**Hand-over after the visit to the polar surface group**

They need a lunar rover with two robot arms. It will place instruments, take soil samples and plug in other equipment near the Moon's south pole. The first units work in a test yard and a vacuum chamber on Earth. They want two a year.

**Getting there**
- Packed size at most 1.5 m long, 1.3 m wide and 1.1 m high. Mass at most 130 kg.
- 10 g in any direction at launch.
- The lander holds it with four M10 release bolts from below, and will drill its deck to our pattern. Its umbilical gives 28 V.

**Arms**
- 2 kg in each hand, on Earth, at 800 mm from the shoulder.
- They work from the ground ahead of the wheels up to 2 m.
- Hands open at least 40 mm. Tools change on an ISO 9409-1-50-4-M6 face.

**Driving**
- 0.4 m/s on the level, and turning on the spot.
- Slopes of 20 degrees on the Moon and 8 degrees in the yard.
- All wheels stay on the ground with one on a 200 mm rise. At least 220 mm clear under the belly.

**Power**
- 28 V, 150 W on average, for 4 hours without sun.
- In sunlight it must carry those 150 W itself. The sun there stands no more than 10 degrees above the horizon.

**Surroundings**
- Vacuum, clinging abrasive dust, and hard sun on one side with deep shade on the other.
- In the yard people stand beside it. They must be able to stop it from either side, and nothing may drop when power goes.

**Price**
- They can spend 450,000 euros on parts and making for each rover, development apart. Flight-grade materials can wait for a later order.

## Design

## Earth loads it, the Moon starves it

A 130 kg rover weighs 1,275 N in the yard and 211 N on the Moon. Earth therefore sizes arms, legs and mast. Launch sizes the locks, and the low sun sizes the panel.

## Tall at work, low on the lander

| Question | Options | Outcome |
|---|---|---|
| Shoulder height | Arms on the deck; fixed mast; folding mast | Deck arms end near 0.7 + 0.84 = 1.5 m. A fixed mast breaks the 1.1 m limit. The mast folds. |
| Solar panel | Flat on the deck; lid that stands up | At 10 degrees a flat panel keeps sin 10° = 17% of its power. The lid wins. |
| Wheels | Four rigid; six on bogies; four on two rockers | Rigid legs lift a wheel off. Six wheels need two more drives. Rockers win. |
| Linking the rockers | Bar across the deck; gears in the hull | A bar takes the room under the folded mast. Gears win. |

The shoulders stand at 1,512 mm. The mast folds back 91.3 degrees onto a padded rest, with the arms along it and the panel shut over them. It also bows 90 degrees forward, because an arm 843 mm long can't reach the ground from an upright mast.

## What each axis needs and gets

Masses are estimates: 1.9 kg for a shoulder joint, 1.5 kg for the others, 2 kg for a tool. A straight arm needs (2×0.82 + 2×0.70 + 3×0.52 + 0.5×0.36 + 3×0.20)×9.81 = 53 N m. The sideways offsets between its joints raise that to about 60.

| Axis | Needs on Earth | Gets, rated |
|---|---|---|
| Arm 1 to 3 | 60 N m | 0.56×160×0.7 = 63 N m |
| Arm 4 to 7 | 34 N m | 36 N m |
| Mast fold | 320 N m, capped | 382 N m |
| Panel, from shut | 7×9.81×0.55 = 38 N m | 750 N×0.134 m = 100 N m |
| Head pan and tilt | 1×9.81×0.06 = 0.6 N m | 2.4 N m |
| Wheel, 8 degrees plus 5% rolling drag | (177+64)×0.145/4 = 8.7 N m | 10 N m |
| Steering at standstill, friction 0.7 | 0.7×319×0.035 = 7.8 N m | 10 N m |

With the mast level and both loaded arms hanging, the fold sees (33×0.81 + 5×0.75)×9.81 = 300 N m. Arms stretched forward add about 120, which exceeds the rating. The controller therefore caps the moment at 320 N m and doesn't drive while bowed.

## One joint, fourteen times

At two rovers a year, variety costs more than metal. All fourteen arm joints share one frameless motor, shaft, brake and driver board. The gear comes in two sizes, and limb, motor housing and output flange follow it: size 20 at 160:1 for the first three axes, size 17 at 120:1 beyond. Each joint is a cartridge that slides into its limb, so it can be built and tested on the bench.

A 13 mm bore carries supply and CAN from board to board, so no lead hangs outside the joints to snag. On the arms, only the hand camera has a short lead in the open. The brake holds 1×160 N m at the shoulder and 1×120 N m further out, well above the loads.

In the gripper, one pinion drives two racks. 1.5 N m on a 10 mm radius gives 75 N at each finger.

## Four wheels that stay down

Wheelbase is 1,049 mm. One wheel on a 200 mm rise tilts its rocker 11 degrees against the other. The differential halves this to 5.5 degrees each side of the hull; posts stop the rockers at 12.

The differential also holds the hull level under the bowed mast: 320 + 38×9.81×0.445 = 486 N m. Each differential wheel takes 243 N m at a 76 mm pitch radius, or 3.2 kN. On teeth 20 wide of module 2.5 that gives 3,200/(20×2.5×0.31) = 206 MPa, so wheels and pinions are 42CrMo4.

Each fork turns in its own crossed roller bearing. Two front wheels carrying everything and pushed sideways with their full load give 638 N×0.354 m = 226 N m; the bearing stands 290. The steering actuator supplies torque alone, through two loose-fitting pins.

## Living off a low sun

The raised panel carries 430 cells of 50 by 32.7 mm, or 0.70 m². At 28% efficiency that gives 0.70×1,361×0.28 = 267 W square to the sun, so the rover parks with its back to it. Cells on the rear wall add to this. The battery holds 28.8×28 = 806 Wh.

Blankets cover hull, mast and arms. Bare radiator films on joint caps, head and grippers let the heat out, and heaters keep the drives warm.

## Materials and processes for two a year

Nothing justifies a mould or a casting die. The price also decides for aluminium panel skins instead of carbon, and for bought sealed actuators in wheels and head.

| Pieces | Material | Process, and what it asks |
|---|---|---|
| Hull skin, walls, panel skins | 5052-H32, 0.5 to 2 mm | Laser, brake; constant thickness, open bends |
| Frames, deck frame, tray | 6061-T6 plate | Laser, then drilled in jigs; flat parts |
| Limbs, chest, forks, clevis | 6061-T6 | Milled; rounded pocket corners |
| Arm tubes, caps, motor housings | 6061-T6 | Turned; round sections |
| Output flanges, kingpins, fingers | 7075-T6 | Turned or milled |
| Motor shafts, trunnion | Titanium grade 2 | Turned |
| Differential gears, rocker shafts | 42CrMo4 | Turned; gears hobbed |
| Gripper racks | Phosphor bronze | Milled, teeth last |
| Wheel rims, discs, cleats | 5052 and 6061 | Laser, rolled or sawn, then welded |
| Forearm pods | PA12 | Sintered powder; 2 mm shell |

Frames are bonded into the 1 mm hull skin; screws keep the bond from peeling. Strain wave gears, bearings, motors, cells, insulation and most electronics are bought; the power board and the arm joints' driver boards are made to our own layout.

## Stopping, and leads that move

One stop button sits on the rear left wall, one on the rear right wall and a third at the right end of the front wall. From the right, the third takes a reach round the corner into the arms' space, so it can't stand in for the one on that side. The hands can reach the front wall too, and the controller keeps them off it. Each button opens two contactors in series. These feed motors, brakes and launch locks only; logic and heaters stay live. Without power every arm, mast and wheel brake closes, and the panel's screw locks itself. The head's two small drives have no brake.

One hose loops from deck to mast and pays out as the mast bows. Each hub drive's lead runs through the steering axis in a nylon sleeve.

## Building and opening it

1. Build and test the joint cartridges.
2. Build the differential between its frames, and bond all frames into the skin.
3. Fit rails, rockers, battery and tray; close the deck.
4. Add walls, legs and panels.
5. Bolt down the mast foot, then mast, chest and head.
6. Build the arms outward, plugging in each joint before its cap goes on. The blankets of arms and chest come last.

Three gasketed hatches open onto battery and tray. A threaded dowel lets each cartridge be pulled out again.

## Check against the brief

| Target | Verdict |
|---|---|
| 130 kg | Met at the design mass of 100 kg; a sum of the pieces comes nearer 114, to be weighed |
| Packed 1.5×1.3×1.1 m | Met: 1.34×1.14×0.99 m; the antenna is highest |
| 10 g | To be tested. Mast pin: 34×98×812/525 = 5.2 kN against 6 kN |
| M10 bolts, 28 V umbilical | Bolts met: four M10 threads under the belly, 994 mm apart lengthwise and 434 mm across. Umbilical to be tested: the full battery stands at 33.6 V, so the charge controller steps 28 V up |
| 2 kg at 800 mm | To be tested with the mast upright: 60 of 63 N m at the shoulder and 34 of 36 at the elbow, on estimated masses. Missed with both arms stretched over a bowed mast: 300 + 120 = 420 N m. A stronger drive would all but tip it: the 100 N m above the cap shift the balance forward by 100/(104×9.81) = 0.10 m, and 12 degrees at an estimated height of 0.5 m leave 0.5×tan 12° = 0.11 m. So we ask the group: may the loads be held closer in there? |
| Ground to 2 m | Top met, 2.35 m. Ground pick on Earth to be tested: an estimated 12 degrees from tipping. The yard's 8-degree slope would leave 4 and the Moon's 20 degrees none, so the controller bows the mast only while the inertial unit reads 4 degrees or less, which leaves 8. Release waits for a tilt test, which confirms that limit or lowers it |
| Hand opening, tool face | Met: 46 mm for 40; ISO face with four M6 on a 50 mm circle |
| 0.4 m/s, turning on the spot | Met: 0.46 m/s; wheels steer ±90 degrees |
| Slopes | Torque met: (72+11)×0.145/4 = 3.0 N m on the Moon and 8.7 in the yard, of 10; grip to be tested. Balance with the mast upright isn't shown: the centre of mass has to be worked out for both slopes |
| 200 mm rise, 220 mm clearance | Met: 5.5 of 12 degrees; 252 mm |
| 150 W for 4 h | Met: 806 Wh for 600. With all standing loads on, heaters and charging coil included, it gives 420 W for 1.9 h |
| 150 W from the sun | Met by calculation with its back within 50 degrees of the sun: 267 W square to it, 172 W at 50 degrees. Missed when it stands side-on to the sun or faces it; the battery then fills in, for 806/150 = 5.4 h. Cells on the panel's other side are no sure cure, as the shoulders would shade ten of its fourteen columns. The group must say whether the rover may turn its back to the sun before the battery is empty, and refill it in 806/(267 - 150) = 6.9 h. Cells to be tested |
| Dust, vacuum, heat and cold | To be tested, once a heat balance is worked out for sun and shade. The 6005 bearings of rocker shafts and mast, and the 6801 of the head's tilt axis, have no seals specified yet, and need them against dust |
| Stop from either side, nothing drops | Stop met, with a button on each rear side wall. Nothing drops: met for arms (160 N m on 60, 120 on 34), mast (7×160 = 1,120 N m on 320) and panel (2,500 N on 38/0.134 = 284 N). Hands and wheels have brakes, but their holding torque must still be specified; a wheel needs 177×0.145/4 = 6.4 N m on the yard's slope. To be tested for the head, whose tilt relies on friction in its gear; if it sinks, it needs a brake |
| 450,000 euros | Not costed; shared joints, aluminium skins and bought actuators serve it. Parts and making must be priced before release |

The weak spot is the mast's place, only 79 mm behind the front axle. It gives reach ahead but costs balance. On the Moon, 12 kg weighs what 2 kg does here, yet balance goes by mass, so such loads must be picked up close to the front axle.

## Open points

The model below doesn't have these yet:

- Full loads on both arms stretched over a bowed mast, and 150 W with the sun ahead or to the side: for the group to decide before release.
- Seals on the 6005 and 6801 bearings, and a holding torque for the brakes of hands and wheels: to be specified before release.

design.py (build123d, millimetres) builds the pieces and their assembly, and ends with product, the parts list, where each made piece names the folder of its shop programs. Its other words: bodies: what moves as one, the first standing still; joins: how the copies of a body hold; joints: a tree, each at 0 in the pose drawn; stops: copies that meet at the end of a range; loops: pins that close a linkage; couples: gears, screws, belts and cables; rolls: how it runs on the floor; cables: drawn only; order: each copy with the way it comes from, and how far; show: about six seconds of the product at work; along: threaded on before the wire is fixed; slings: cloth or cord fast to two bodies; yearly: how many are made in a year; spec: the ratings, loads, sizes and flows of such a product; drives: what moves each axis; tools: tool points with their payload. Part 1 of 6:

FILE: design.py
"""Lunar rover with two seven-axis arms on a folding mast. x forward, y left, z up; origin on the floor under the rocker pivots."""
import functools
import math
from collections import defaultdict, namedtuple

from build123d import *


# ---------------------------------------------------------------- sizes
# Hull. Heights inside it count from its underside.
HULL_Z, HULL_H, HULL_HALF, HULL_T = 255, 348, 240, 1
HULL_REAR, HULL_FRONT, HULL_LIP = -538, 495, 20
FRAME_T, FRAME_SIDE, FRAME_SILL, FRAME_HEAD, AXLE_FRAME_HEAD, FRAME_POST = 8, 18, 14, 50, 46, 25
AXLE_BOX = 70
HULL_FRAME_X = (HULL_REAR + FRAME_T / 2, 390, HULL_FRONT - FRAME_T / 2)
AXLE_FRAME_X = (-AXLE_BOX - FRAME_T / 2, AXLE_BOX + FRAME_T / 2)
FRAME_X = sorted(HULL_FRAME_X + AXLE_FRAME_X)
BOND_GAP, FRAME_SCREW_H, INSULATION_T = 0.2, (25, 100, 250, 325), 3
END_SCREWS = [(y, z) for y in (-229, 229) for z in (40, 175, 310)]
COIL_H, WEDGE_H, LIDAR_H, REAR_CAMERA_H, PAIR_Y, LEAD_Y, REAR_GLAND_Y = 85, 197, 255, 255, 18, 36, -100
COIL_D, LIDAR, HAZARD_CAMERA, CAMERA_GLAND = 150, (48, 90, 40), (28, 100, 20), (75, 209)
CAMERA_DIP, WEDGE_HALF, WEDGE_FOOT, WEDGE_FACE, WEDGE_SEAT = 45, 24, (5, 7), 36, 17  # the front camera sees the ground from between the wheels on
HARD_POINT, HARD_POINT_Y, HARD_POINT_SCREWS = (23, 40, 27), 217, [(-14, 7.5), (14, 7.5)]  # M10 from below, for the lander's release bolts and for hoist rings
HARD_POINT_X = (HULL_REAR + FRAME_T + HARD_POINT[0] / 2, HULL_FRONT - FRAME_T - HARD_POINT[0] / 2)
LIP_SCREWS = [(x, y) for x in (-450, -180, 180, 450) for y in (-251, 251)]
LEG_GLANDS_X, LEG_GLAND_H, COAX_GLAND, MAIN_SWITCH, SWITCH_BODY, INLET = (-110, 110), 75, (-240, 285), (-130, 295), (50, 50, 45), (200, 295)
RAIL_Y, RAIL_W, RAIL_T = 100, 10, 16
RAIL_H = HULL_T + FRAME_SILL
BATTERY_X, BATTERY, BATTERY_EARS, BATTERY_POLES = -280, (220, 170, 100), (-90, 90), [(85, 30), (85, -30)]
HANDLE, JACKET_T, PACK_HEATER = (110, 20, 40), 4, (0.3, 150, 80)
TRAY_X, TRAY, TRAY_EARS = 235, (290, 400, 4), (-135, 135)
UNITS = {  # places on the tray, and size
    "Computer": ([(-50, 140)], (130, 110, 50)), "Radio": ([(80, 165)], (70, 60, 30)), "Inertial unit": ([(92, -35)], (40, 40, 25)),
    "Contactor": ([(92, 55), (92, 10)], (40, 40, 50)), "Safety relay": ([(-65, -80)], (100, 60, 25)),
    "Charge controller": ([(-65, -157)], (110, 80, 40)), "Charger inverter": ([(75, -110)], (70, 100, 40))}
POWER_AT, POWER_BOARD, POWER_HOLES, POWER_MIDDLE, PLUG_PITCH, PLUG_ROW = (-42, 15), (190, 120), (180, 110), 24, 21, 53
POWER_ROWS = {1: ("computer", "radio", "encoder", "left rear", "left arm", "left front", "lift"),
              -1: ("heater", "safety", "inverter", "right rear", "right arm", "right front", "head", "fold")}
POWER_PLUGS = {"battery minus": (-80, -8), "battery plus": (-55, -8), "to contactors": (-35, -8), "from contactors": (20, -8), "solar": (-86, 16), "coils": (55, -12), "signals": (65, 14),
               "mast lock": (82, 52), "panel locks": (82, 39),
               **{name: (PLUG_PITCH * (k - 3.5), s * PLUG_ROW) for s, row in POWER_ROWS.items() for k, name in enumerate(row)}}

# Deck and tub
DECK_T, DECK_SKIN_T, DECK_RIB, DECK_SCREW_Y, GEAR_SCREW_Y = 8, 1, 16, 112, -84
DECK_UNDER = HULL_Z + HULL_H
DECK_Z = DECK_UNDER + DECK_T + DECK_SKIN_T
WALL_T, WALL_R, WALL_FOOT, FOOT_SCREW = 1.2, 2, 22, 13
WALL_Z = DECK_UNDER - WALL_T
TUB_X, TUB_HALF, TUB_TAPER = (-540, -165, 200, 520), 392, 9
RIM_Z = (828, 809, 809, 824)
TUB = [(x, -TUB_HALF + math.tan(math.radians(TUB_TAPER)) * max(TUB_X[1] - x, x - TUB_X[2], 0)) for x in TUB_X]
REAR_WALL_T, REAR_WALL_TOP, NOTCH_HALF = 2, 843, 60
FRONT_SCREW_Y = (-290, -130, 130, 290)
STRAP_LEG, STRAP_H = 18, 190
FOIL_T, FOIL_Z = 0.5, 598
MAST_GLAND, PANEL_GLAND, MOTOR_GLAND, ENCODER_GLAND, STOP_GLANDS = (342, -195), (-498, 205), (445, -225), (425, 150), [(-460, 205), (465, -200), (-460, -205)]
LOCK_GLANDS = {"mast lock": (-110, 150), "panel locks": (-498, 170)}
BOOT_X, BOOT_D, BOOT_FOLDS, BOOT_NECK = -476, 72, ((10, 27), (18, 30), (26, 23), (34, 25)), 255
STOP_H, REAR_STOP_X, FRONT_STOP_Y = 100, 100, -290  # on both rear side walls, out of the arms' space, and on the front wall
ANTENNA_X, ANTENNA_H, ANTENNA_OUT, ANTENNA_L, ANTENNA_SCREWS = 315, 140, 62, 250, [(-10, -26), (10, -26)]
HATCH_LAP, HATCH_PITCH, GASKET_T, GASKET_SET, ELBOW_H = 14, 60, 3, 2, 22  # standoffs stop each hatch when its sponge gasket is squeezed by a third
HATCHES = {  # corners; the stay passes between the two tray hatches
    "Battery hatch": [(-425, -135), (-135, -135), (-135, 135), (-425, 135)],
    "Right tray hatch": [(86, -229), (295, -229), (295, -155), (372, -155), (372, 88), (86, 88)],
    "Left tray hatch": [(86, 114), (340, 114), (340, 229), (86, 229)]}

# Raised panel: x is square to it and inward, z runs up it, both from the hinge axis
HINGE_X, HINGE_Z, HINGE_Y, HINGE_W, HINGE_R, PANEL_LEAN = -562, 870, 260, 58, 8, 7
HINGE_LUG, HINGE_TONGUE, HINGE_DROP, HINGE_SCREW_Y = 8, 14, 70, 18
HINGE_SCREW_Z, LEAF_SCREW_Z, HINGE_POST = -48, 31, (50, 6, 222)
PANEL_FOOT, PANEL_L, PANEL_HALF, WING_W, WING_FOLD = 17, 1106, 306, 120, 11
FACE_T, CORE_T, BACK_T = 0.5, 14, 0.5  # flight panels of this kind have carbon skins, these are aluminium
PANEL_BACK = HINGE_R + FACE_T + CORE_T + BACK_T
SKIRT = [(69, 0), (54, 100), (45, 226), (45, 686), (76, 826), (62, 832), (57, 887), (72, PANEL_L)]
CELL_PITCH, CELL, CELL_T = (61, 34.7), (50, 32.7), 0.5
STRINGS = {"long": [(22, 7), (288, 24)], "whole": [(45, 7), (288, 24)], "early": [(58, 3), (184, 3), (288, 24)], "hinge": [(57, 3), (161, 3), (288, 24)]}
COLUMNS = ("long", "whole", "whole", "early", "hinge")
CLEVIS_H, CLEVIS_GAP, HINGE_INSERT, CLEVIS_INSERT = 25, 14, 28, 120
LUG_Z, LUG_H, LUG_BASE, LUG_SCREWS = 120, 72, 80, [(x, y) for x in (-32, 32) for y in (-PAIR_Y, PAIR_Y)]
JUNCTION, JUNCTION_Z, PANEL_CLIP_Z = (40, 50, 18), 110, (730, 810)
PANEL_LEAD_Y, JUNCTION_Y, LOCK_LEAD_Y, LOCK_CLIPS = 300, 278, 180, [(180, 70), (60, 290), (60, 440), (60, 590)]
LIFT_Y, LIFT_H, LIFT_D, LIFT_BODY, LIFT_ROD = 100, 145, 36, 355, 285  # beside the stowed head
PANEL_RANGE = (-PANEL_LEAN, 90 - PANEL_LEAN)

# Rear panel
REAR_X, REAR_CORE_T = -565, 12
REAR_EDGE = [(385, 432), (397, 450), (397, 541), (480, 546), (480, 819), (443, 823), (338, 848), (291, 848), (291, 796)]
REAR_WINDOW, REAR_POSTS = (116, 80, 495), [(y, z) for y in (-HINGE_Y, HINGE_Y) for z in (650, 765)]
REAR_PITCH, REAR_CELL, REAR_TOP_ROW = (36.5, 54.5), (34.5, 52.5), 816
REAR_BACK, REAR_JUNCTION = FACE_T + REAR_CORE_T + BACK_T, (40, 50, 5)  # its lead runs straight into the rear wall's gland

# Rockers, legs and wheels
AXLE_Z, ROCKER_SWING = 404, 12
PLATE_T, INNER_PLATE_Y, OUTER_PLATE_Y = 14, 39, HULL_HALF - HULL_T
PLATE_Z = {INNER_PLATE_Y: (-42, 114), OUTER_PLATE_Y: (-42, 74)}
MODULE, WHEEL_TEETH, PINION_TEETH, GEAR_W, GEAR_HUB = 2.5, 61, 18, 20, 16
PINION_X = MODULE * PINION_TEETH / 2
PINION_Z = math.sqrt((MODULE * (WHEEL_TEETH + PINION_TEETH) / 2) ** 2 - PINION_X ** 2)
PINION_L, PINION_PIN, GEAR_SCREW_Z = 56, 16, 10
GEAR_HUB_D, GEAR_RIM_R, GEAR_SPOKES, GEAR_SPOKE_W, SHAFT_D, SHAFT_HEX = 40, 68, 6, 6, 24, 21
ROCKER_Y, ROCKER_T, ROCKER_ARM, ROCKER_TUBE, TANG, SHOULDER = 300, 35.7, 380, (50, 40, 2), 40, 45
ROCKER_MID = ROCKER_Y - ROCKER_T / 2
POST_X, POST_D = 56, 20
POST_Z = (ROCKER_TUBE[0] + POST_D) / 2 / math.cos(math.radians(ROCKER_SWING)) + POST_X * math.tan(math.radians(ROCKER_SWING))
CLIP_H, CLIP_X = 10, 321
LEG_CABLE_LANE = ROCKER_MID - ROCKER_TUBE[1] / 2 - CLIP_H
KNUCKLE_D, KNUCKLE_BORE, KNUCKLE_PCD, KNUCKLE_ANGLES, LEG_FLANGE_T = 86, 44, 72, (62, 118, 242, 298), 8
LEG_D, LEG_WALL, LEG_SWEEP, LEG_REACH, LEG_SOCKET, LEG_PIN = 50, 2, 37, 240, (58, 95), 77
STEER_W, STEER_Z, STEER_ROOF, STEER_WALL, LEG_CABLE_Y = 84, (-32, 41), 10, 3, 11
DRIVE_D, DRIVE_L, DRIVE_OUT_PCD, DRIVE_REAR_PCD, DRIVE_PILOT = 70, 70, 36, 50, 20
# The hub actuator's lead leaves the steering actuator's lower plug, and crosses that actuator's back to its bore in a channel under the roof
CHANNEL_L, CHANNEL_W, CHANNEL_DEPTH, HUB_LEAD_Z, PILOT_SEAT_L = 37.5, 17, 8, -18, 4
WHEEL_R, RIM_D, RIM_W, RIM_T, CLEATS, DISC_T = 145, 270, 140, 2, 18, 6
RIM_HOLE, RIM_HOLES_Z, SEAM, SPOKES, SPOKE_W = 22, (-53, -25, 25, 53), 0.4, 12, 11
# Each fork turns in a crossed roller bearing of its own, and the steering actuator gives it torque alone, through two pins
KINGPIN_ROLLER, KINGPIN_SEAT, KINGPIN_PLATE_T, KINGPIN_CUP_T, KINGPIN_LAND, TIE_PCD, DRIVE_PINS = (60, 76, 8), 76.04, 10, 14, 2.5, 86, (90, 270)
DRIVE_PIN_L, DRIVE_PIN_HOLE = 16, (6.2, 7.5)  # the pins are tight in the kingpin, and float in the actuator's output
STEER_FACE, KINGPIN_Z = STEER_Z[1] - STEER_ROOF - DRIVE_L, STEER_Z[0] - KINGPIN_PLATE_T - KINGPIN_ROLLER[2]
FORK_W, FORK_D, FORK_IN, FORK_R, FORK_HEAD_T, FORK_PAD, FORK_PAD_T, FORK_BORE = 20, 24, 80, 14, 10, 52, 12, 8.8
CABLE_SLEEVE = (6, 9)  # nylon tube, pressed into the fork's bore
FORK_TOP = AXLE_Z + KINGPIN_Z - WHEEL_R

# Mast, from its fold axis
MAST_X, FOLD_Z, SHOULDER_Z = 445, 700, 1512
BASE_T, BASE_HALF = 10, 125
FOOT_Z = DECK_Z + BASE_T - FOLD_Z
GEAR_CHEEK_Y, GEAR_CHEEK_T, GEAR_CHEEK_R, GEAR_CHEEK_SCREWS = -58, 12, 71, (-60, -40, 40, 60)
CHEEK_X, CHEEK_Y, CHEEK_TOP, CHEEK_WEB = (-66, 50), (44, 94), 46, 15
CHEEK_SCREWS = [(x, y) for x in (-52, 32) for y in (54, 84)]
CHEEK_DOWELS, GEAR_CHEEK_DOWELS, BASE_DOWELS = [(-52, 69), (32, 69)], (-20, 20), [(HULL_FRAME_X[1], y) for y in (-98, 98)]
BASE_SLOT = (9, 6.05)  # the second dowel stands in a slot that points at the first, so their pitch doesn't matter
HUB_R, HUB_Y, HUB_TOP, HUB_WEB = 68, (-28, 40), 73, 19
SOCKET_SCREWS = [(x, y) for x in (-45.5, 45.5) for y in (-15.5, 15.5)]
SOCKET_DOWELS, COLLAR_DOWEL = [(-48, 0), (48, 0)], 30
SOCKET_D, SOCKET_TOP, SOCKET_FLANGE, SOCKET_DEPTH, MAST_PIN_Z, HOSE_Z, HOSE_ANGLE = 84, 275, 8, 86, 213, 255, 135
MAST_D, MAST_WALL, COLLAR_T, COLLAR_L, COLLAR_PCD = 70, 2, 6, 36, 86
WRAP_T, WRAP_SEAM, BAND_Z, CHEST_SEAM_Y, FOOT_COVER = 0.8, 205, 232, -5, ((345, 373), (92, 165))
FOLD_MOTOR_D, FOLD_MOTOR_L, FOLD_MOTOR_PCD, FOLD_BRAKE_L = 70, 62, 56, 50
# Its gear is a cup-type strain wave set, size 40; z runs from the cheek toward the hub
FOLD_RATIO, FOLD_RATED, FOLD_PEAK, FOLD_RANGE = 160, 382, 841, (-91.3, 90)
# The controller keeps the bowed mast and its arms within 320 N m on Earth and 53 N m on the Moon, 12 degrees from tipping, bows it only within 4 degrees of level, and doesn't drive meanwhile
REST_H = FOLD_Z - DECK_Z + (MAST_X - AXLE_FRAME_X[0]) * math.tan(math.radians(FOLD_RANGE[0] + 90))  # the stowed mast's axis over its rest
REST_Y, REST_SCREW_Y, REST_FOOT, REST_LIP, REST_PAD_W, LINER_T = (-42, 75), (-53, 86), 12, 20, 60, 3
REST_R = MAST_D / 2 + WRAP_T + LINER_T
# Launch locks, for 10 g: one pin holds the stowed mast in its rest, and three on a beam under the shut panel tie that and both forearms to the mast
LOCK_D, LOCK_L, LOCK_PIN, LOCK_STROKE, LOCK_HOLE, LOCK_LUG, LOCK_SCREWS = 26, 36, 8, 9, (8.5, 6.1), (2, 10, 31), [(23, -7), (23, -28)]
STOW_X, STOW_MAST_Z, STOW_FOREARM, FOREARM_LOCK_Z = 97, 692, (142, 781), 205.5  # the beam, and the axes that cross it, with the panel shut
STOW_T, STOW_HALF, STOW_FLANGE, STOW_NECK, STOW_SCREWS = 4, 192, 28, 30, [(-18, y) for y in (-175, -25, 25, 175)]
REST_LOCK_X, LOCK_EDGE = AXLE_FRAME_X[0] - DECK_RIB / 2 + LOCK_LUG[0], LOCK_D / 2 + 0.5
LOCK_BUSH_D, LOCK_BUSH_Z, POTTED_D = 16, (MAST_X - STOW_X, MAST_X - REST_LOCK_X), 18
SPLINE_D, SPLINE_W, SPLINE_PCD, SPLINE_PILOT, CUP_D, CUP_L = 135, 17, 120, 110, 102, 51
BOSS_D, BOSS_BORE, BOSS_T, BOSS_PCD, CLAMP_T = 64, 32, 4, 50, 4
CARRIER_T, ROLLER = 12, (110, 126, 8)
STAY_TOP, STAY_LOW, STAY_EYE, STAY_FOOT_Y = (-50, 26), (AXLE_FRAME_X[1] - MAST_X, DECK_Z + 14 - FOLD_Z), 20, (44, 68)
STAY_L = math.dist(STAY_TOP, STAY_LOW)

# Chest, from the middle of the crossbar; head, from its tilt axis
CHEST_X, CHEST_Y, CHEST_Z, CHEST_WALL, CHEST_ROOF = 57, 80, (-103, 58), 7, 6
CHEST_SCREWS = [(y, z) for y in (-76.5, 76.5) for z in (-85, 45)]
MAST_TOP = SHOULDER_Z + CHEST_Z[0] - FOLD_Z
CROSSBAR_PCD, CROSSBAR_FLANGE = 104, 6
SERVO_D, SERVO_L, SERVO_OUT, SERVO_PCD, SERVO_OUT_PCD = 44, 40, 8, 36, 18
TILT_Z, YOKE_IN, YOKE_T, YOKE_R, YOKE_BASE = 1647, 64, 10, 20, 10
YOKE_DROP = TILT_Z - (SHOULDER_Z + CHEST_Z[1] - CHEST_ROOF + SERVO_OUT)
HEAD_X, HEAD_Y, HEAD_Z, HEAD_SIDE = (-30, 26), 62, (-40, 32), 6
HEAD_SCREWS = [(y, z) for y in (-59, 59) for z in (-28, 22)]
HEAD_LOOP = 22  # the leads' slack lies under the head, and reaches this far forward
HEAD_BOX, HEAD_BOX_SCREW, HEAD_LEAD_Y, SEAL_HOLE, HEAD_LOOM_Y, PIVOT_D, PIVOT_PCD, COVER_T = (40, 86, 62), 39.5, 36, 8.5, 10, 13, 20, 2

# Arm joints: z runs toward the output, from the face that the gear is screwed to
Gear = namedtuple("Gear", "size ratio d spline_d pitch_d case_pcd out_pcd length screw count spigot rated peak grams")
# The rated torque is what the motor gives through the gear at an efficiency of 70% or less; the peak is the gear's own
SMALL = Gear(17, 120, 80, 60, 43, 74, 54, 33, 3, 12, 70, 36, 70, 460)
LARGE = Gear(20, 160, 90, 70, 51, 84, 62, 33, 3, 12, 78, 63, 120, 640)
GEAR_LEVELS = (3, 19, 22)  # the top of the flexspline's brim, of the bearing's outer ring and of its inner ring
CORNER_Z, LIMB_FRONT, LIMB_WALL, STUB_WALL, STUB_RISE, BLEND = -17, 37, 2, 3, 11, 5
SPIGOT_Z, SPIGOT_L, SOCKET_L, RADIAL_Z = 38, 9.5, 10, 5
RADIAL_ANGLES = {SMALL: range(30, 360, 60), LARGE: [*range(30, 180, 30), *range(210, 360, 30)]}
CARTRIDGE_ANGLES, CARTRIDGE_PIN, POST_ANGLES, BRAKE_ANGLES = (90, 120, 150, 210, 240, 270), 180, (60, 180, 300), (0, 120, 240)
PULL_DOWEL = (5, 10)  # DIN 7979 D: its M3 thread takes a puller, so that the cartridge comes out again
KEY_OUT, KEY_SLOT = 2.5, (4.04, 7.5)  # a pin in each spigot clocks the next link by a slot
MOTOR_D, MOTOR_FLANGE, STACK_Z, MOTOR_FLOOR, MOTOR_BACK = 60, 10, (-15, -3), -20, -28.5
BRAKE_L, POST_PCD, STANDOFF_L, CAP_POST_L, BOARD_T, CAP_T, CAP_R = 12, 54, 8, 28, 1.6, 2, 8
BOARD_Z = MOTOR_BACK - BRAKE_L - STANDOFF_L
CAP_Z = BOARD_Z - BOARD_T - CAP_POST_L
CAP_LIP, CORD, CORD_GROOVE = 5, 1.5, (2, 1.1, 1.5)  # the O-ring's groove: width, depth, and distance from the limb's rim
SHAFT_END, RING_FACE, OUTPUT_FACE, MOTOR_RING, OUTPUT_RING, OUTPUT_RING_T = -44, -46.5, -47.2, (37, 47), (14.4, 34), 2
MOTOR_BEARING, JOURNAL, SHAFT_BORE, WAVE_BORE = 6804, 20.01, 16, 20.04  # 20 k5; the plugs are bored 20 F7, the most that size 17 allows
TUBE_D, TUBE_SEAT, TUBE_COLLAR, TUBE_COLLAR_T = 15, 43, 22, 3
SHIM_T = 1  # a laminated shim of 1.8, peeled in steps of 0.05 until the output ring stands 0.4 from its chip
BOARD_D, BOARD_BORE, BOARD_FLAT = 76, 19, 32
PLUGS = {"can in": -78, "in": -103, "can out": -128, "out": -153, "motor": 97, "brake": 127, "heater": 152}  # angles on the board
PLUG_R, LEAD_ANGLE, WIRE_PITCH = 31, -14, 2.8
PEG_AT, PEG_D, ARM_PLUG_ROW = (3.5, -4.8), 1.8, 51  # the locating peg of a Mega-Fit plug, from the plug's middle
SHOULDER_Y, UPPER_ARM, FOREARM = 250, 200, 322
CROSSBAR_Y = SHOULDER_Y - (LARGE.d / 2 + LIMB_WALL + STUB_RISE) - SPIGOT_Z
SMALL_STUB = SMALL.d / 2 + LIMB_WALL + STUB_RISE
UPPER_L, FOREARM_L = (length - (SPIGOT_Z - CORNER_Z) - SMALL_STUB for length in (UPPER_ARM, FOREARM))
WAIST_D, WAIST_Z, POD_Z, POD_X, POD_R, POD_SCREW_Z = 63, (78, 178), (34, 198), 62, 27, (90, 168)
POD_WALL, POD_EDGE = 2, 18.5  # the pod's flanks end this far from the forearm's axis, in a land of 1.5
ARM_POSE = {"right": (10, 57, -88, 6, 85, 68, 32), "left": (-25, -64, 167, 34, -74, 0, -45)}
ARM_STOW, HEAD_STOW = {"right": (-3, 90, -90, 0, 180, 0, 180), "left": (3, -90, 90, 0, -180, 0, -180)}, 170
ARM_LIMIT = (200, 120, 200, 120, 200, 110, 200)  # within these the arms can meet each other, the panel and the front wall; the controller keeps them apart

# Tool: z from the mouth of its flange
TOOL_FACE, TOOL_PCD, SENSOR_T, SENSOR_PCD = 18, 50, 16, 56  # ISO 9409-1-50-4-M6
GRIP, GRIP_FLOOR, PALM_T, RACK_H, GUIDE_T = (80, 100, 112), 5, 16, 10, 3
GRIP_SCREWS = [(x, y) for x in (-36, 36) for y in (-46, 46)]
GRIP_TEETH, GRIP_MOTOR_PCD, GRIP_SHAFT, GRIP_FLAT, JAW_TRAVEL, JAW_OPEN = 20, 26, 6, 2.5, 23, 20
RACK_Y, RACK_BACK, JAW_POST_X, JAW_POST_Y, JAW_SCREW_Y, FINGER_L = (-30, 20.5), 20, 16, (7, 20), (10.5, 16.5), 100
FINGER_HALF, FINGER_FOOT, FINGER_SEAT, FORK_SLOT, PAD_T, PAD_L = 22.5, 8, 2, (18, 22), 1, 50
WIPER_T, WIPER_LAP, FOOT_LIFT = 0.5, 2.5, 0.8
SIDE_BOX, SIDE_BOX_Z, SIDE_GROMMET_Z, SIDE_LOOM, SIDE_WALL = (60, 94, 52), 47, 38, (0, -20), 6
SIDE_BOX_SCREWS = [(x, y) for x in (-35, 35) for y in (-30, 30)]
BRACKET_TILT, BRACKET_Z, BRACKET_L, BRACKET_SCREW_Y, CAMERA_AT = 28, 22, 80, 12, 58
CAMERA_LEAD_D = 2  # a grommet seals round it, and keeps dust out of gripper and arm

# Blankets, radiator films and heaters
HEAD_WRAP_T, YOKE_WRAP_T, MIRROR_T, HEAD_RELIEF, SEAM_W, GEAR_LEAD = 2, 4, 0.25, (8.2, 2.4), 12, -30
BAND_HEATERS = {  # the diameter that each lies on, its two ends, and its watts
    "Mast gear heater": (SPLINE_D, 3, 16, 20), "Mast motor heater": (FOLD_MOTOR_D, -24, -4, 10), "Panel actuator heater": (LIFT_D, 60, 160, 10),
    "Head actuator heater": (SERVO_D, -30, -8, 3), "Gripper heater": (32, -45, -15, 3)}

EDGE_BREAK, FINGERTIP = 0.2, 10  # the break is brushed onto the outer skins and walls, which are too large for the tumbler
PITCH = {3: 0.5, 4: 0.7, 5: 0.8, 6: 1, 10: 1.5}
CLEAR = {3: 3.4, 4: 4.5, 5: 5.5, 6: 6.6, 10: 11}
TIGHT, SLIP = {4: 3.98, 5: 4.98, 6: 5.98, 8: 7.98, 16: 15.98}, {4: 4.02, 5: 5.02, 6: 6.03}  # reamers for the pressed end of a dowel, and for its free end
TUBE_GAP, GROMMET_HOLE, LOOM_HOLE = 0.4, 12.5, 22  # the gap of a bonded tube outlasts its wall's scatter
BEARINGS = {6801: (12, 21, 5), 6804: (20, 32, 7), 6005: (25, 47, 12), 16006: (30, 55, 9)}
BUSHES = {6: (8, 10), 15: (17, 8), 16: (18, 20)}  # ISO 3547, by bore: outside and length
BUSH_PINS = {6: (5.98, 60, 6, 9), 16: (15.97, 100, 16.02, 11)}  # by bore: the f7 journal that an ISO 3547 bush runs on, the pin's length, and its pressed end's diameter and length
PIN_CHAMFER = 0.6
UP, DOWN = (Align.CENTER, Align.CENTER, Align.MIN), (Align.CENTER, Align.CENTER, Align.MAX)
X, Y, Z = Vector(1, 0, 0), Vector(0, 1, 0), Vector(0, 0, 1)


# ---------------------------------------------------------------- sketches and features
def polar(r, angle):
    return r * math.cos(math.radians(angle)), r * math.sin(math.radians(angle))


def facing(at, way, x=None):
    """A place whose z points along way."""
    return Plane(origin=at, x_dir=x, z_dir=way).location


def circle_of(d, z, angles, way=Z):
    return [facing((*polar(d / 2, a), z), way, X) for a in angles]


def around(d, z, angles):
    """Places on a cylinder, facing out."""
    return [facing((*polar(d / 2, a), z), (*polar(1, a), 0), Z) for a in angles]


def spaced(count, start=0):
    return [start + 360 * k / count for k in range(count)]


def screw_angles(g):
    return spaced(g.count, 180 / g.count)


def outline(plane, *points):
    """A polygon. A third number breaks that corner: a chamfer, or a radius if it is negative."""
    flat = [p[:2] for p in points]
    if sum(a[0] * b[1] - a[1] * b[0] for a, b in zip(flat, flat[1:] + flat[:1])) < 0:
        flat.reverse()
    with BuildSketch(plane) as sketch:
        Polygon(*flat, align=None)
        for u, v, size in (p for p in points if len(p) > 2):
            corner = sketch.vertices().sort_by_distance((u, v, 0))[0]
            chamfer(corner, size) if size > 0 else fillet(corner, -size)
    return sketch.sketch


def section(*points):
    """The half section (radius, height) of a piece that is round about z."""
    return outline(Plane.XZ, *points)


def rounded(plane, u, v, r):
    """A rectangle from u[0] to u[1] and v[0] to v[1], with round corners."""
    with BuildSketch(plane) as sketch, Locations((sum(u) / 2, sum(v) / 2)):
        RectangleRounded(u[1] - u[0], v[1] - v[0], r)
    return sketch.sketch


def mirrored(half):
    return [*half, *[(-p[0], *p[1:]) for p in reversed(half)]]


def beside(points, gap):
    """The line that runs gap to the left of the one through points."""
    ways = [(Vector(b) - Vector(a)).normalized() for a, b in zip(points, points[1:])]
    lefts = [Z.cross(way) for way in (ways[0], *ways, ways[-1])]
    return [tuple(Vector(p) + (a + b) * (gap / (1 + a.dot(b))))[:2] for p, a, b in zip(points, lefts, lefts[1:])]


def folded(plane, points, t, r):
    """The section of sheet that lies to the left of points, bent with inside radius r."""
    other = beside(points, t)
    turns = [(Vector(b) - Vector(a)).cross(Vector(c) - Vector(b)).Z > 0 for a, b, c in zip(points, points[1:], points[2:])]
    near = [points[0], *[(*p, -r - t * left) for p, left in zip(points[1:], turns)], points[-1]]
    far = [other[0], *[(*p, -r - t * (not left)) for p, left in zip(other[1:], turns)], other[-1]]
    return outline(plane, *near, *reversed(far))


def teeth(plane, module, count, backlash):
    """An involute gear of 20 degrees, with a tooth on the x axis."""
    pitch = module * count / 2
    base, tip, root = pitch * math.cos(math.radians(20)), pitch + module, pitch - 1.25 * module
    roll = lambda r: math.tan(a := math.acos(min(base / r, 1))) - a
    half = lambda r: math.degrees((math.pi * module / 2 - backlash) / (2 * pitch) + roll(pitch) - roll(r))
    low = max(base, root + 0.3 * module)
    radii, floor = (low, (low + tip) / 2, tip), half(low) + math.degrees(0.15 * module / root)
    with BuildSketch(plane) as sketch:
        with BuildLine():
            for a in spaced(count):
                for side in (-1, 1):
                    Line(polar(root, a + side * floor), polar(low, a + side * half(low)))
                    ThreePointArc(*[polar(r, a + side * half(r)) for r in radii])
                RadiusArc(polar(tip, a - half(tip)), polar(tip, a + half(tip)), -tip)
                RadiusArc(polar(root, a + floor), polar(root, a + 360 / count - floor), -root)
        make_face()
    return sketch.sketch


def drill(places, d, depth):
    with Locations(*places):
        Cylinder(d / 2, depth, align=DOWN, mode=Mode.SUBTRACT)


def tap(places, d, depth, blind=True):
    drill(places, d, depth)
    if blind:
        drill(places, d - PITCH[d], depth + 3 * PITCH[d])


def ream(places, d, depth):
    """A blind hole for a dowel; it ends in the drill's point."""
    drill(places, d, depth)
    with Locations(*[at * Pos(0, 0, -depth) for at in places]):
        Cone(0, d / 2, 0.3 * d, align=DOWN, mode=Mode.SUBTRACT)


def seat(places, d, depth, lead=0.5):
    """A bore with a lead-in."""
    drill(places, d, depth)
    with Locations(*places):
        Cone(d / 2, d / 2 + lead, lead, align=DOWN, mode=Mode.SUBTRACT)


def break_edges(sheet, t, size):
    """Breaks the outline of a sheet t thick, and all openings that a fingertip enters, on both faces. Size 0 leaves it as it is cut."""
    if size:
        sides = defaultdict(list)
        for face in sheet.faces():
            for edge in face.edges():
                sides[edge].append(face.normal_at(edge @ 0.5))
        square = [edge for edge, normals in sides.items() if abs(normals[0].dot(normals[-1])) < 0.1 and abs(edge.length - t) > 0.001]
        chamfer([edge for edge in square if not edge.is_closed or 2 * edge.radius > FINGERTIP], size)


def on_top(z, points):
    return [Pos(x, y, z) for x, y in points]


def underneath(z, points):
    return [facing((x, y, z), -Z, X) for x, y in points]


def on_end(x, points, way=X):
    return [facing((x, y, z), way, Z) for y, z in points]


def on_side(y, points, way=Y):
    return [facing((x, y, z), way, X) for x, z in points]


def pair(height, y=0):
    return [(y - PAIR_Y, height), (y + PAIR_Y, height)]


def make_round(*points):
    with BuildPart() as piece:
        revolve(section(*points), Axis.Z)
    return piece.part


def make_ring(inner, outer, low, high):
    return make_round((inner / 2, low), (outer / 2, low), (outer / 2, high), (inner / 2, high))


# ---------------------------------------------------------------- hull and deck
def side_screws():
    return [(x, z) for x in FRAME_X for z in FRAME_SCREW_H]


def rail_screws():
    return [(x, y) for x in FRAME_X for y in (-RAIL_Y, RAIL_Y)]


def hard_points():
    return [(x, y) for x in HARD_POINT_X for y in (-HARD_POINT_Y, HARD_POINT_Y)]


def hard_point_screws():
    return [(middle + y, HULL_T + z) for middle in (-HARD_POINT_Y, HARD_POINT_Y) for y, z in HARD_POINT_SCREWS]


def make_hard_point():
    """It sits in the corner between an end frame and the belly."""
    length, width, height = HARD_POINT
    with BuildPart() as block:
        extrude(outline(Plane.YZ, *mirrored([(width / 2, 0), (width / 2, height, 11)])), length / 2, both=True)
        tap(underneath(0, [(0, 0)]), 10, 15)
        drill(on_end(length / 2, HARD_POINT_SCREWS), CLEAR[6], length)
    return block.part


def make_hull_skin(edge=EDGE_BREAK):
    lip, top = HULL_HALF + HULL_LIP, HULL_H - HULL_T
    with BuildPart() as skin:
        extrude(folded(Plane.YZ.offset(HULL_REAR), [(-lip, top), (-HULL_HALF, top), (-HULL_HALF, 0), (HULL_HALF, 0), (HULL_HALF, top), (lip, top)], HULL_T, 1.5), HULL_FRONT - HULL_REAR)
        drill(on_top(HULL_H, LIP_SCREWS), CLEAR[4], HULL_T)
        drill(underneath(0, rail_screws()), CLEAR[3], HULL_T)
        drill(underneath(0, hard_points()), CLEAR[10], HULL_T)
        for way in (-Y, Y):
            y = HULL_HALF * way.Y
            drill(on_side(y, side_screws(), way), CLEAR[3], HULL_T)
            drill(on_side(y, [(0, AXLE_Z - HULL_Z)], way), 50, HULL_T)
            drill(on_side(y, [(x, AXLE_Z - HULL_Z + POST_Z) for x in (-POST_X, POST_X)], way), POST_D + 2, HULL_T)
            drill(on_side(y, [(x, LEG_GLAND_H) for x in LEG_GLANDS_X], way), 12.5, HULL_T)
        drill(on_side(HULL_HALF, [COAX_GLAND]), 12.5, HULL_T)
        drill(on_side(HULL_HALF, [MAIN_SWITCH, INLET]), 22.5, HULL_T)
        break_edges(skin, HULL_T, edge)
    return skin.part


def frame_blank(head, windows):
    """Its edges are bonded into the skin; screws hold it in place and keep the bond from peeling."""
    half, plane = HULL_HALF - HULL_T - BOND_GAP, Plane.YZ.offset(-FRAME_T / 2)
    extrude(outline(plane, *mirrored([(half, HULL_T, 4), (half, HULL_H)])), FRAME_T)
    for window in windows:
        extrude(rounded(plane, window, (RAIL_H, HULL_H - head), 14), FRAME_T, mode=Mode.SUBTRACT)
    for way in (-Y, Y):
        tap(on_side(half * way.Y, [(0, z) for z in FRAME_SCREW_H], way), 3, 9)
    drill(underneath(HULL_T, [(0, -RAIL_Y), (0, RAIL_Y)]), CLEAR[3], FRAME_SILL)


def make_hull_frame():
    edge = HULL_HALF - HULL_T - FRAME_SIDE
    with BuildPart() as frame:
        frame_blank(FRAME_HEAD, [(-edge, -FRAME_POST), (FRAME_POST, edge)])
        tap(on_top(HULL_H, [(0, -DECK_SCREW_Y), (0, GEAR_SCREW_Y), (0, DECK_SCREW_Y)]), 5, 13)
        tap(on_end(FRAME_T / 2, END_SCREWS + pair(COIL_H) + pair(WEDGE_H) + pair(LIDAR_H)), 4, FRAME_T, blind=False)
        tap(on_end(FRAME_T / 2, hard_point_screws()), 6, FRAME_T, blind=False)
        drill(on_end(FRAME_T / 2, [(0, 45), (0, 125), (0, 165), (0, 226), (0, 305), (-55, 323), (55, 323), (-170, 323), (170, 323)]), 30, FRAME_T)
    return frame.part


def make_rear_frame():
    edge = HULL_HALF - HULL_T - FRAME_SIDE
    with BuildPart() as frame:
        frame_blank(FRAME_SIDE, [(-edge, -FRAME_POST), (FRAME_POST, LIFT_Y - FRAME_POST), (LIFT_Y + FRAME_POST, edge)])
        tap(on_end(FRAME_T / 2, END_SCREWS + pair(REAR_CAMERA_H) + pair(LIFT_H, LIFT_Y)), 4, FRAME_T, blind=False)
        tap(on_end(FRAME_T / 2, hard_point_screws()), 6, FRAME_T, blind=False)
        extrude(rounded(Plane.YZ.offset(-FRAME_T / 2), (RAIL_Y - 14, RAIL_Y + 14), (RAIL_H, 105), 6), FRAME_T, mode=Mode.SUBTRACT)
        drill(on_end(FRAME_T / 2, [(0, z) for z in (*range(45, 226, 45), 305)] + [(LIFT_Y, z) for z in range(185, 306, 40)]), 30, FRAME_T)
    return frame.part


def make_axle_frame():
    edge, post = HULL_HALF - HULL_T - FRAME_SIDE, (INNER_PLATE_Y, INNER_PLATE_Y + PLATE_T)
    with BuildPart() as frame:
        frame_blank(AXLE_FRAME_HEAD, [(-edge, -post[1]), (-post[0], post[0]), (post[1], edge)])
        tap(on_top(HULL_H, [(0, y) for y in (-DECK_SCREW_Y, DECK_SCREW_Y, *REST_SCREW_Y)]), 5, 13)
        drill(on_end(FRAME_T / 2, plate_holes(plate_screw_z)), CLEAR[4], FRAME_T)
        drill(on_end(FRAME_T / 2, plate_holes()), TIGHT[6], FRAME_T)
    return frame.part


def plate_screw_z(y):
    return PLATE_Z[y][0] + 12, PLATE_Z[y][1] - 12


def plate_holes(heights=lambda y: (0,)):
    """Where the bearing plates meet an axle frame: their dowels, or their screws."""
    return [(side * (y + way * PLATE_T / 2), AXLE_Z - HULL_Z + z) for side in (-1, 1) for y, way in ((INNER_PLATE_Y, 1), (OUTER_PLATE_Y, -1)) for z in heights(y)]


def end_sheet(t, short=5):
    extrude(outline(Plane.YZ, *mirrored([(HULL_HALF, 0, -3), (HULL_HALF, HULL_H - short)])), t)


def end_window(t, height, size):
    """Round a sensor, with a millimetre to spare."""
    extrude(rounded(Plane.YZ, (-size[1] / 2 - 1, size[1] / 2 + 1), (height - size[0] / 2 - 1, height + size[0] / 2 + 1), 2), t, mode=Mode.SUBTRACT)


def make_front_skin(edge=EDGE_BREAK):
    with BuildPart() as skin:
        end_sheet(HULL_T, 0.5)
        drill(on_end(HULL_T, END_SCREWS + pair(COIL_H) + pair(WEDGE_H) + pair(LIDAR_H)), CLEAR[4], HULL_T)
        drill(on_end(HULL_T, [(LEAD_Y, COIL_H), (LEAD_Y, LIDAR_H), CAMERA_GLAND]), 12.5, HULL_T)
        break_edges(skin, HULL_T, edge)
    return skin.part


def wedge_seat():
    """Where the front camera sits on its wedge: z along its line of sight."""
    return Pos(WEDGE_FOOT[0], 0, WEDGE_FOOT[1]) * Rot(0, 90 + CAMERA_DIP, 0) * Pos(-WEDGE_SEAT, 0)


def make_camera_wedge():
    (t, foot), (rise, run) = WEDGE_FOOT, polar(WEDGE_FACE, CAMERA_DIP)
    with BuildPart() as wedge:
        extrude(outline(Plane.XZ, (0, -foot), (t, -foot), (t, foot, -5.5), (t + run, foot + rise, 1), (0, foot + rise)), WEDGE_HALF, both=True)
        drill(on_end(t, pair(0)), CLEAR[4], t)
        tap([wedge_seat() * Pos(0, y) for y in (-PAIR_Y, PAIR_Y)], 4, 11.5)
    return wedge.part


def make_rear_wall(edge=EDGE_BREAK):
    half, rim, top = -TUB[0][1], RIM_Z[0] - HULL_Z, REAR_WALL_TOP - HULL_Z
    with BuildPart() as wall:
        extrude(outline(Plane.YZ, *mirrored([(HULL_HALF, 0, -3), (HULL_HALF, WALL_Z - HULL_Z, -3), (half, WALL_Z - HULL_Z), (half, rim), (HINGE_Y + HINGE_W / 2, top)])), REAR_WALL_T)
        hinges = [(y + dy, HINGE_Z + HINGE_SCREW_Z - HULL_Z) for y in (-HINGE_Y, HINGE_Y) for dy in (-HINGE_SCREW_Y, HINGE_SCREW_Y)]
        drill(on_end(REAR_WALL_T, END_SCREWS + pair(REAR_CAMERA_H) + hinges + [(y, z - HULL_Z) for y, z in REAR_POSTS]), CLEAR[4], REAR_WALL_T)
        drill(on_end(REAR_WALL_T, [(LEAD_Y, REAR_CAMERA_H), (REAR_GLAND_Y, REAR_CAMERA_H)]), 12, REAR_WALL_T)
        break_edges(wall, REAR_WALL_T, edge)
    return wall.part


def make_hinge_post():
    """It spreads a hinge's load down the rear wall."""
    width, t, height = HINGE_POST
    with BuildPart() as post:
        with Locations((t / 2, 0, DECK_Z + 1)):
            Box(t, width, height, align=UP)
        drill(on_end(t, [(y, HINGE_Z + HINGE_SCREW_Z) for y in (-HINGE_SCREW_Y, HINGE_SCREW_Y)] + [(0, z) for y, z in REAR_POSTS if y > 0]), CLEAR[4], t)
    return post.part


def make_rail():
    """It stands on edge on the sills of all five frames."""
    with BuildPart() as rail:
        with Locations(((HULL_REAR + HULL_FRONT) / 2, 0, 0)):
            Box(HULL_FRONT - HULL_REAR - 1, RAIL_W, RAIL_T, align=UP)
        tap(on_top(RAIL_T, [(x, 0) for x in FRAME_X]), 3, RAIL_T, blind=False)
        tap(on_top(RAIL_T, [(BATTERY_X + x, 0) for x in BATTERY_EARS] + [(TRAY_X + x, 0) for x in TRAY_EARS]), 4, RAIL_T, blind=False)
    return rail.part


def tray_units():
    return [(name, at, size) for name, (places, size) in UNITS.items() for at in places]


def unit_ears(size):
    return [(-size[0] / 2 - 6, 0), (size[0] / 2 + 6, 0)]


def power_holes():
    return [(i * POWER_HOLES[0] / 2, j * POWER_HOLES[1] / 2) for i in (-1, 1) for j in (-1, 1)] + [(0, -POWER_MIDDLE), (0, POWER_MIDDLE)]


def make_tray():
    """The computer's heat goes through it, the rails and the frames to the painted deck, which radiates it."""
    length, width, t = TRAY
    with BuildPart() as tray:
        with BuildSketch():
            RectangleRounded(length, width, 10)
            for at, size in [(at, size) for name, at, size in tray_units() if name != "Computer"] + [(POWER_AT, POWER_BOARD)]:
                with Locations(at):
                    RectangleRounded(size[0] - 24, size[1] - 24, 6, mode=Mode.SUBTRACT)
            with Locations(POWER_AT):
                Rectangle(12, POWER_BOARD[1])
        extrude(amount=t)
        drill(on_top(t, [(x, y) for x in TRAY_EARS for y in (-RAIL_Y, RAIL_Y)]), CLEAR[4], t)
        tap(on_top(t, [(at[0] + x, at[1]) for _, at, size in tray_units() for x, _ in unit_ears(size)]), 4, t, blind=False)
        tap(on_top(t, [(POWER_AT[0] + x, POWER_AT[1] + y) for x, y in power_holes()]), 3, t, blind=False)
    return tray.part


def tub_plan(inset):
    """The tub's plan, inset from its walls; it butts on the rear wall."""
    right = beside([(TUB_X[0], 0), *TUB, (TUB_X[-1], 0)], inset)[1:-1]
    right[0] = (HULL_REAR, right[0][1])
    return [*right, *[(x, -y) for x, y in reversed(right)]]


def facet(k, side=-1):
    """The place of a side wall: x along it, from its rear end."""
    a, b = (Vector(x, -side * y, WALL_Z) for x, y in TUB[k:k + 2])
    return facing(a, Z, b - a)


def facet_length(k):
    return math.dist(TUB[k], TUB[k + 1])


def foot_screws(k):
    return [(x, FOOT_SCREW) for x in (45, facet_length(k) / 2, facet_length(k) - 45)]


def wall_screws():
    right = [tuple((facet(k) * Pos(p)).position)[:2] for k in range(3) for p in foot_screws(k)]
    return right + [(x, -y) for x, y in right] + [(TUB_X[-1] - FOOT_SCREW, y) for y in FRONT_SCREW_Y]


def deck_screws():
    return [(x, y) for x in AXLE_FRAME_X for y in (-DECK_SCREW_Y, DECK_SCREW_Y)]


def base_screws():
    return [(x, y) for x in HULL_FRAME_X[1:] for y in (-DECK_SCREW_Y, GEAR_SCREW_Y, DECK_SCREW_Y)]


def hatch_line(name, inset):
    corners = HATCHES[name]
    return beside([corners[-1], *corners, corners[0]], inset)[1:-1]


def hatch_screws(name):
    """At the corners, and evenly between them."""
    line = [Vector(p) for p in hatch_line(name, HATCH_LAP / 2)]
    return [tuple(a + (b - a) * k / count)[:2] for a, b in zip(line, line[1:] + line[:1]) for count in [math.ceil((b - a).length / HATCH_PITCH)] for k in range(count)]


def stay_screws():
    return [(AXLE_FRAME_X[1], y) for y in STAY_FOOT_Y]


def rest_screws():
    return [(AXLE_FRAME_X[0], y) for y in REST_SCREW_Y]


def make_deck_frame():
    with BuildPart() as frame:
        extrude(outline(Plane.XY, *tub_plan(WALL_T + WALL_R + 0.5)), DECK_T)
        with BuildSketch():
            Polygon(*tub_plan(WALL_FOOT), align=None)
            with Locations(*[(0, side * LIP_SCREWS[0][1]) for side in (-1, 1)]):
                Rectangle(1200, DECK_RIB, mode=Mode.SUBTRACT)
            with Locations(*[(x, 0) for x in (HULL_REAR + 2, *HULL_FRAME_X[1:], *AXLE_FRAME_X)]):
                Rectangle(DECK_RIB, 900, mode=Mode.SUBTRACT)
        extrude(amount=DECK_T, dir=Z, mode=Mode.SUBTRACT)
        drill(on_top(DECK_T, deck_screws() + base_screws() + rest_screws()), CLEAR[5], DECK_T)
        tap(on_top(DECK_T, wall_screws() + LIP_SCREWS), 4, DECK_T, blind=False)
        tap(on_top(DECK_T, stay_screws()), 5, DECK_T, blind=False)
        drill(on_top(DECK_T, BASE_DOWELS), TIGHT[6], DECK_T)
    return frame.part

def make_deck_skin():
    with BuildPart() as skin:
        extrude(outline(Plane.XY, *tub_plan(WALL_T + 0.5)), DECK_SKIN_T)
        drill(on_top(DECK_SKIN_T, [(BOOT_X, LIFT_Y)]), BOOT_D, DECK_SKIN_T)
        drill(on_top(DECK_SKIN_T, deck_screws() + base_screws() + stay_screws() + rest_screws()), CLEAR[5], DECK_SKIN_T)
        drill(on_top(DECK_SKIN_T, BASE_DOWELS), CLEAR[6], DECK_SKIN_T)
        drill(on_top(DECK_SKIN_T, [MAST_GLAND]), 25.5, DECK_SKIN_T)
        drill(on_top(DECK_SKIN_T, [PANEL_GLAND, MOTOR_GLAND, ENCODER_GLAND, *STOP_GLANDS, *LOCK_GLANDS.values()]), 12.5, DECK_SKIN_T)
        for name in HATCHES:
            extrude(outline(Plane.XY, *[(*p, -8) for p in hatch_line(name, HATCH_LAP)]), DECK_SKIN_T, mode=Mode.SUBTRACT)
            drill(on_top(DECK_SKIN_T, hatch_screws(name)), 4.2, DECK_SKIN_T)
    return skin.part


def make_hatch(name, edge=EDGE_BREAK):
    with BuildPart() as hatch:
        extrude(outline(Plane.XY, *[(*p, -6) for p in HATCHES[name]]), DECK_SKIN_T)
        drill(on_top(DECK_SKIN_T, hatch_screws(name)), CLEAR[3], DECK_SKIN_T)
        break_edges(hatch, DECK_SKIN_T, edge)
    return hatch.part


def make_hatch_gasket(name):
    """Soft silicone sponge."""
    with BuildPart() as gasket:
        extrude(outline(Plane.XY, *[(*p, -6) for p in HATCHES[name]]), GASKET_T)
        extrude(outline(Plane.XY, *[(*p, -8) for p in hatch_line(name, HATCH_LAP)]), GASKET_T, mode=Mode.SUBTRACT)
        drill(on_top(GASKET_T, hatch_screws(name)), 4.5, GASKET_T)
    return gasket.part


def antenna_screws():
    return [(ANTENNA_X + x, ANTENNA_H + z) for x, z in ANTENNA_SCREWS]


def make_antenna_bracket():
    """From the wall, which lies in y = 0, and from its top."""
    with BuildPart() as bracket:
        extrude(folded(Plane.YZ, [(ANTENNA_OUT + 16, 0), (0, 0), (0, -38)], COVER_T, 2), 18, both=True)
        drill(on_side(COVER_T, ANTENNA_SCREWS), CLEAR[3], COVER_T)
        drill([Pos(0, ANTENNA_OUT)], 12.5, COVER_T)
    return bracket.part


def wall_blank(start, end, rim):
    """A wall along x with its foot toward +y; rim runs from its start to its end."""
    bend = WALL_T + WALL_R + 1
    extrude(folded(Plane.YZ.offset(start), [(0, 260), (0, 0), (WALL_FOOT, 0)], WALL_T, WALL_R), end - start)
    extrude(outline(Plane.XZ, (start, 0), *rim, (end, 0)), -WALL_FOOT, mode=Mode.INTERSECT)
    extrude(outline(Plane.XY, (start, 0), (start, bend), (start + bend, bend), (start + WALL_FOOT, WALL_FOOT),
                    (end - WALL_FOOT, WALL_FOOT), (end - bend, bend), (end, bend), (end, 0)), 260, mode=Mode.INTERSECT)


def make_side_wall(k, side=-1, edge=EDGE_BREAK):
    start, end = (3.5 if k == 0 else 0.5), facet_length(k) - (4.5 if k == 2 else 0.5)
    with BuildPart() as wall:
        wall_blank(start, end, [(start, RIM_Z[k] - WALL_Z), (end, RIM_Z[k + 1] - WALL_Z)])
        drill(on_top(WALL_T, foot_screws(k)), CLEAR[4], WALL_T)
        if k == 0:
            drill(on_side(WALL_T, [(REAR_STOP_X, STOP_H)]), 22.5, WALL_T)
        if (k, side) == (0, 1):
            drill(on_side(WALL_T, antenna_screws()), 4.2, WALL_T)
        break_edges(wall, WALL_T, edge)
        if side > 0:
            mirror(about=Plane.XZ, mode=Mode.REPLACE)
    return wall.part


def make_front_wall(edge=EDGE_BREAK):
    half, rim, sill = -TUB[-1][1], RIM_Z[-1] - WALL_Z, DECK_Z + BASE_T - WALL_Z
    with BuildPart() as wall:
        wall_blank(-half, half, [(-half, rim), (-NOTCH_HALF, rim), (-NOTCH_HALF, sill, -6), (NOTCH_HALF, sill, -6), (NOTCH_HALF, rim), (half, rim)])
        drill(on_top(WALL_T, [(y, FOOT_SCREW) for y in FRONT_SCREW_Y]), CLEAR[4], WALL_T)
        drill(on_side(WALL_T, [(FRONT_STOP_Y, STOP_H)]), 22.5, WALL_T)
        break_edges(wall, WALL_T, edge)
    return wall.part


def make_corner_strap(turn):
    with BuildPart() as strap:
        extrude(folded(Plane.XY, [(-STRAP_LEG, 0), (0, 0), polar(STRAP_LEG, turn)], 1, 1.5), STRAP_H / 2, both=True)
    return strap.part


def make_side_blanket(k, fittings=False):
    with BuildPart() as foil:
        extrude(outline(Plane.XZ, (0, FOIL_Z - WALL_Z), (facet_length(k), FOIL_Z - WALL_Z), (facet_length(k), RIM_Z[k + 1] - WALL_Z), (0, RIM_Z[k] - WALL_Z)), FOIL_T)
        if k == 0:
            drill(on_side(0, [(REAR_STOP_X, STOP_H)]), 34, FOIL_T)
        if fittings:
            drill(on_side(0, antenna_screws()), 4.5, FOIL_T)
    return foil.part


def make_front_blanket():
    half, rim, sill = -TUB[-1][1], RIM_Z[-1] - WALL_Z, DECK_Z + BASE_T - WALL_Z
    with BuildPart() as foil:
        extrude(outline(Plane.XZ, *mirrored([(half, FOIL_Z - WALL_Z), (half, rim), (NOTCH_HALF, rim), (NOTCH_HALF, sill, -6)])), FOIL_T)
        drill(on_side(0, [(FRONT_STOP_Y, STOP_H)]), 34, FOIL_T)
    return foil.part


def hull_side_layer(side, t):
    extrude(rounded(Plane.XZ.offset(-t / 2), (HULL_REAR, HULL_FRONT), (3, HULL_H - 4), 2), t)
    holes = [((0, AXLE_Z - HULL_Z), 50), *[((x, AXLE_Z - HULL_Z + POST_Z), POST_D + 2) for x in (-POST_X, POST_X)], *[((x, LEG_GLAND_H), 22) for x in LEG_GLANDS_X]]
    for at, d in holes + [(COAX_GLAND, 22), (MAIN_SWITCH, 40), (INLET, 40)] * (side > 0):
        drill(on_side(t / 2, [at]), d, t)


def make_hull_blanket(side):
    with BuildPart() as foil:
        hull_side_layer(side, FOIL_T)
    return foil.part


def make_hull_insulation(side):
    with BuildPart() as layers:
        hull_side_layer(side, INSULATION_T)
        drill(on_side(INSULATION_T / 2, side_screws()), 10, INSULATION_T)
    return layers.part


def make_belly_insulation():
    with BuildPart() as layers:
        extrude(rounded(Plane.XY, (HULL_REAR, HULL_FRONT), (3 - HULL_HALF, HULL_HALF - 3), 2), -INSULATION_T)
        drill(on_top(0, rail_screws()), 10, INSULATION_T)
        drill(on_top(0, hard_points()), 30, INSULATION_T)
    return layers.part


def nose_layer(t):
    end_sheet(t)
    end_window(t, LIDAR_H, LIDAR)
    extrude(rounded(Plane.YZ, (-WEDGE_HALF - 1, WEDGE_HALF + 1), (WEDGE_H - WEDGE_FOOT[1] - 1, LIDAR_H), 2), t, mode=Mode.SUBTRACT)
    drill(on_end(t, [(0, COIL_H)]), COIL_D + 2, t)
    drill(on_end(t, [CAMERA_GLAND]), 22, t)


def make_nose_blanket():
    with BuildPart() as foil:
        nose_layer(FOIL_T)
    return foil.part


def make_nose_insulation():
    with BuildPart() as layers:
        nose_layer(INSULATION_T)
        drill(on_end(INSULATION_T, END_SCREWS), 10, INSULATION_T)
    return layers.part


def make_rear_insulation():
    with BuildPart() as layers:
        end_sheet(INSULATION_T)
        end_window(INSULATION_T, REAR_CAMERA_H, HAZARD_CAMERA)
        drill(on_end(INSULATION_T, [(REAR_GLAND_Y, REAR_CAMERA_H)]), 22, INSULATION_T)
        drill(on_end(INSULATION_T, END_SCREWS), 10, INSULATION_T)
    return layers.part


# ---------------------------------------------------------------- solar panels
def panel_line(depth, short=0):
    """The raised panel's section, depth behind its face."""
    run, rise = polar(WING_W - short, WING_FOLD)
    return beside([(HINGE_R + rise, PANEL_HALF + run), (HINGE_R, PANEL_HALF), (HINGE_R, -PANEL_HALF), (HINGE_R + rise, -PANEL_HALF - run)], depth)


def leaf_screws():
    return [(y + dy, LEAF_SCREW_Z) for y in (-HINGE_Y, HINGE_Y) for dy in (-HINGE_SCREW_Y, HINGE_SCREW_Y)]


def beam_screws():
    return [(y, STOW_X + x - HINGE_X) for x, y in STOW_SCREWS]


def make_panel_face(edge=EDGE_BREAK):
    line, far = panel_line(0), 100
    with BuildPart() as skin:
        extrude(folded(Plane.XY.offset(PANEL_FOOT), [(far, line[0][1]), *line, (far, line[-1][1])], FACE_T, 1.5), PANEL_L)
        extrude(outline(Plane.XZ, (0, PANEL_FOOT), *[(HINGE_R + x, PANEL_FOOT + z) for x, z in SKIRT], (0, PANEL_FOOT + PANEL_L)), 500, both=True, mode=Mode.INTERSECT)
        drill(on_end(HINGE_R + FACE_T, leaf_screws()), CLEAR[4], FACE_T)
        break_edges(skin, FACE_T, edge)
    return skin.part


def make_edge_blanket():
    front = panel_line(0)[0][0] + 2
    with BuildPart() as foil:
        extrude(outline(Plane.XZ, (front, PANEL_FOOT), *[(HINGE_R + x, PANEL_FOOT + z) for x, z in SKIRT], (front, PANEL_FOOT + PANEL_L)), FOIL_T / 2, both=True)
    return foil.part


def make_panel_core():
    with BuildPart() as core:
        extrude(outline(Plane.XY.offset(PANEL_FOOT), *panel_line(FACE_T, 6), *reversed(panel_line(FACE_T + CORE_T, 6))), PANEL_L)
        for y, z, length in ((-HINGE_Y, LEAF_SCREW_Z, HINGE_INSERT), (HINGE_Y, LEAF_SCREW_Z, HINGE_INSERT), (LIFT_Y, LUG_Z, CLEVIS_INSERT)):
            with Locations((PANEL_BACK - CORE_T / 2, y, z)):
                Box(2 * CORE_T, HINGE_W + 1, length + 1, mode=Mode.SUBTRACT)
        drill(on_end(PANEL_BACK, beam_screws()), POTTED_D + 1, PANEL_BACK)
    return core.part
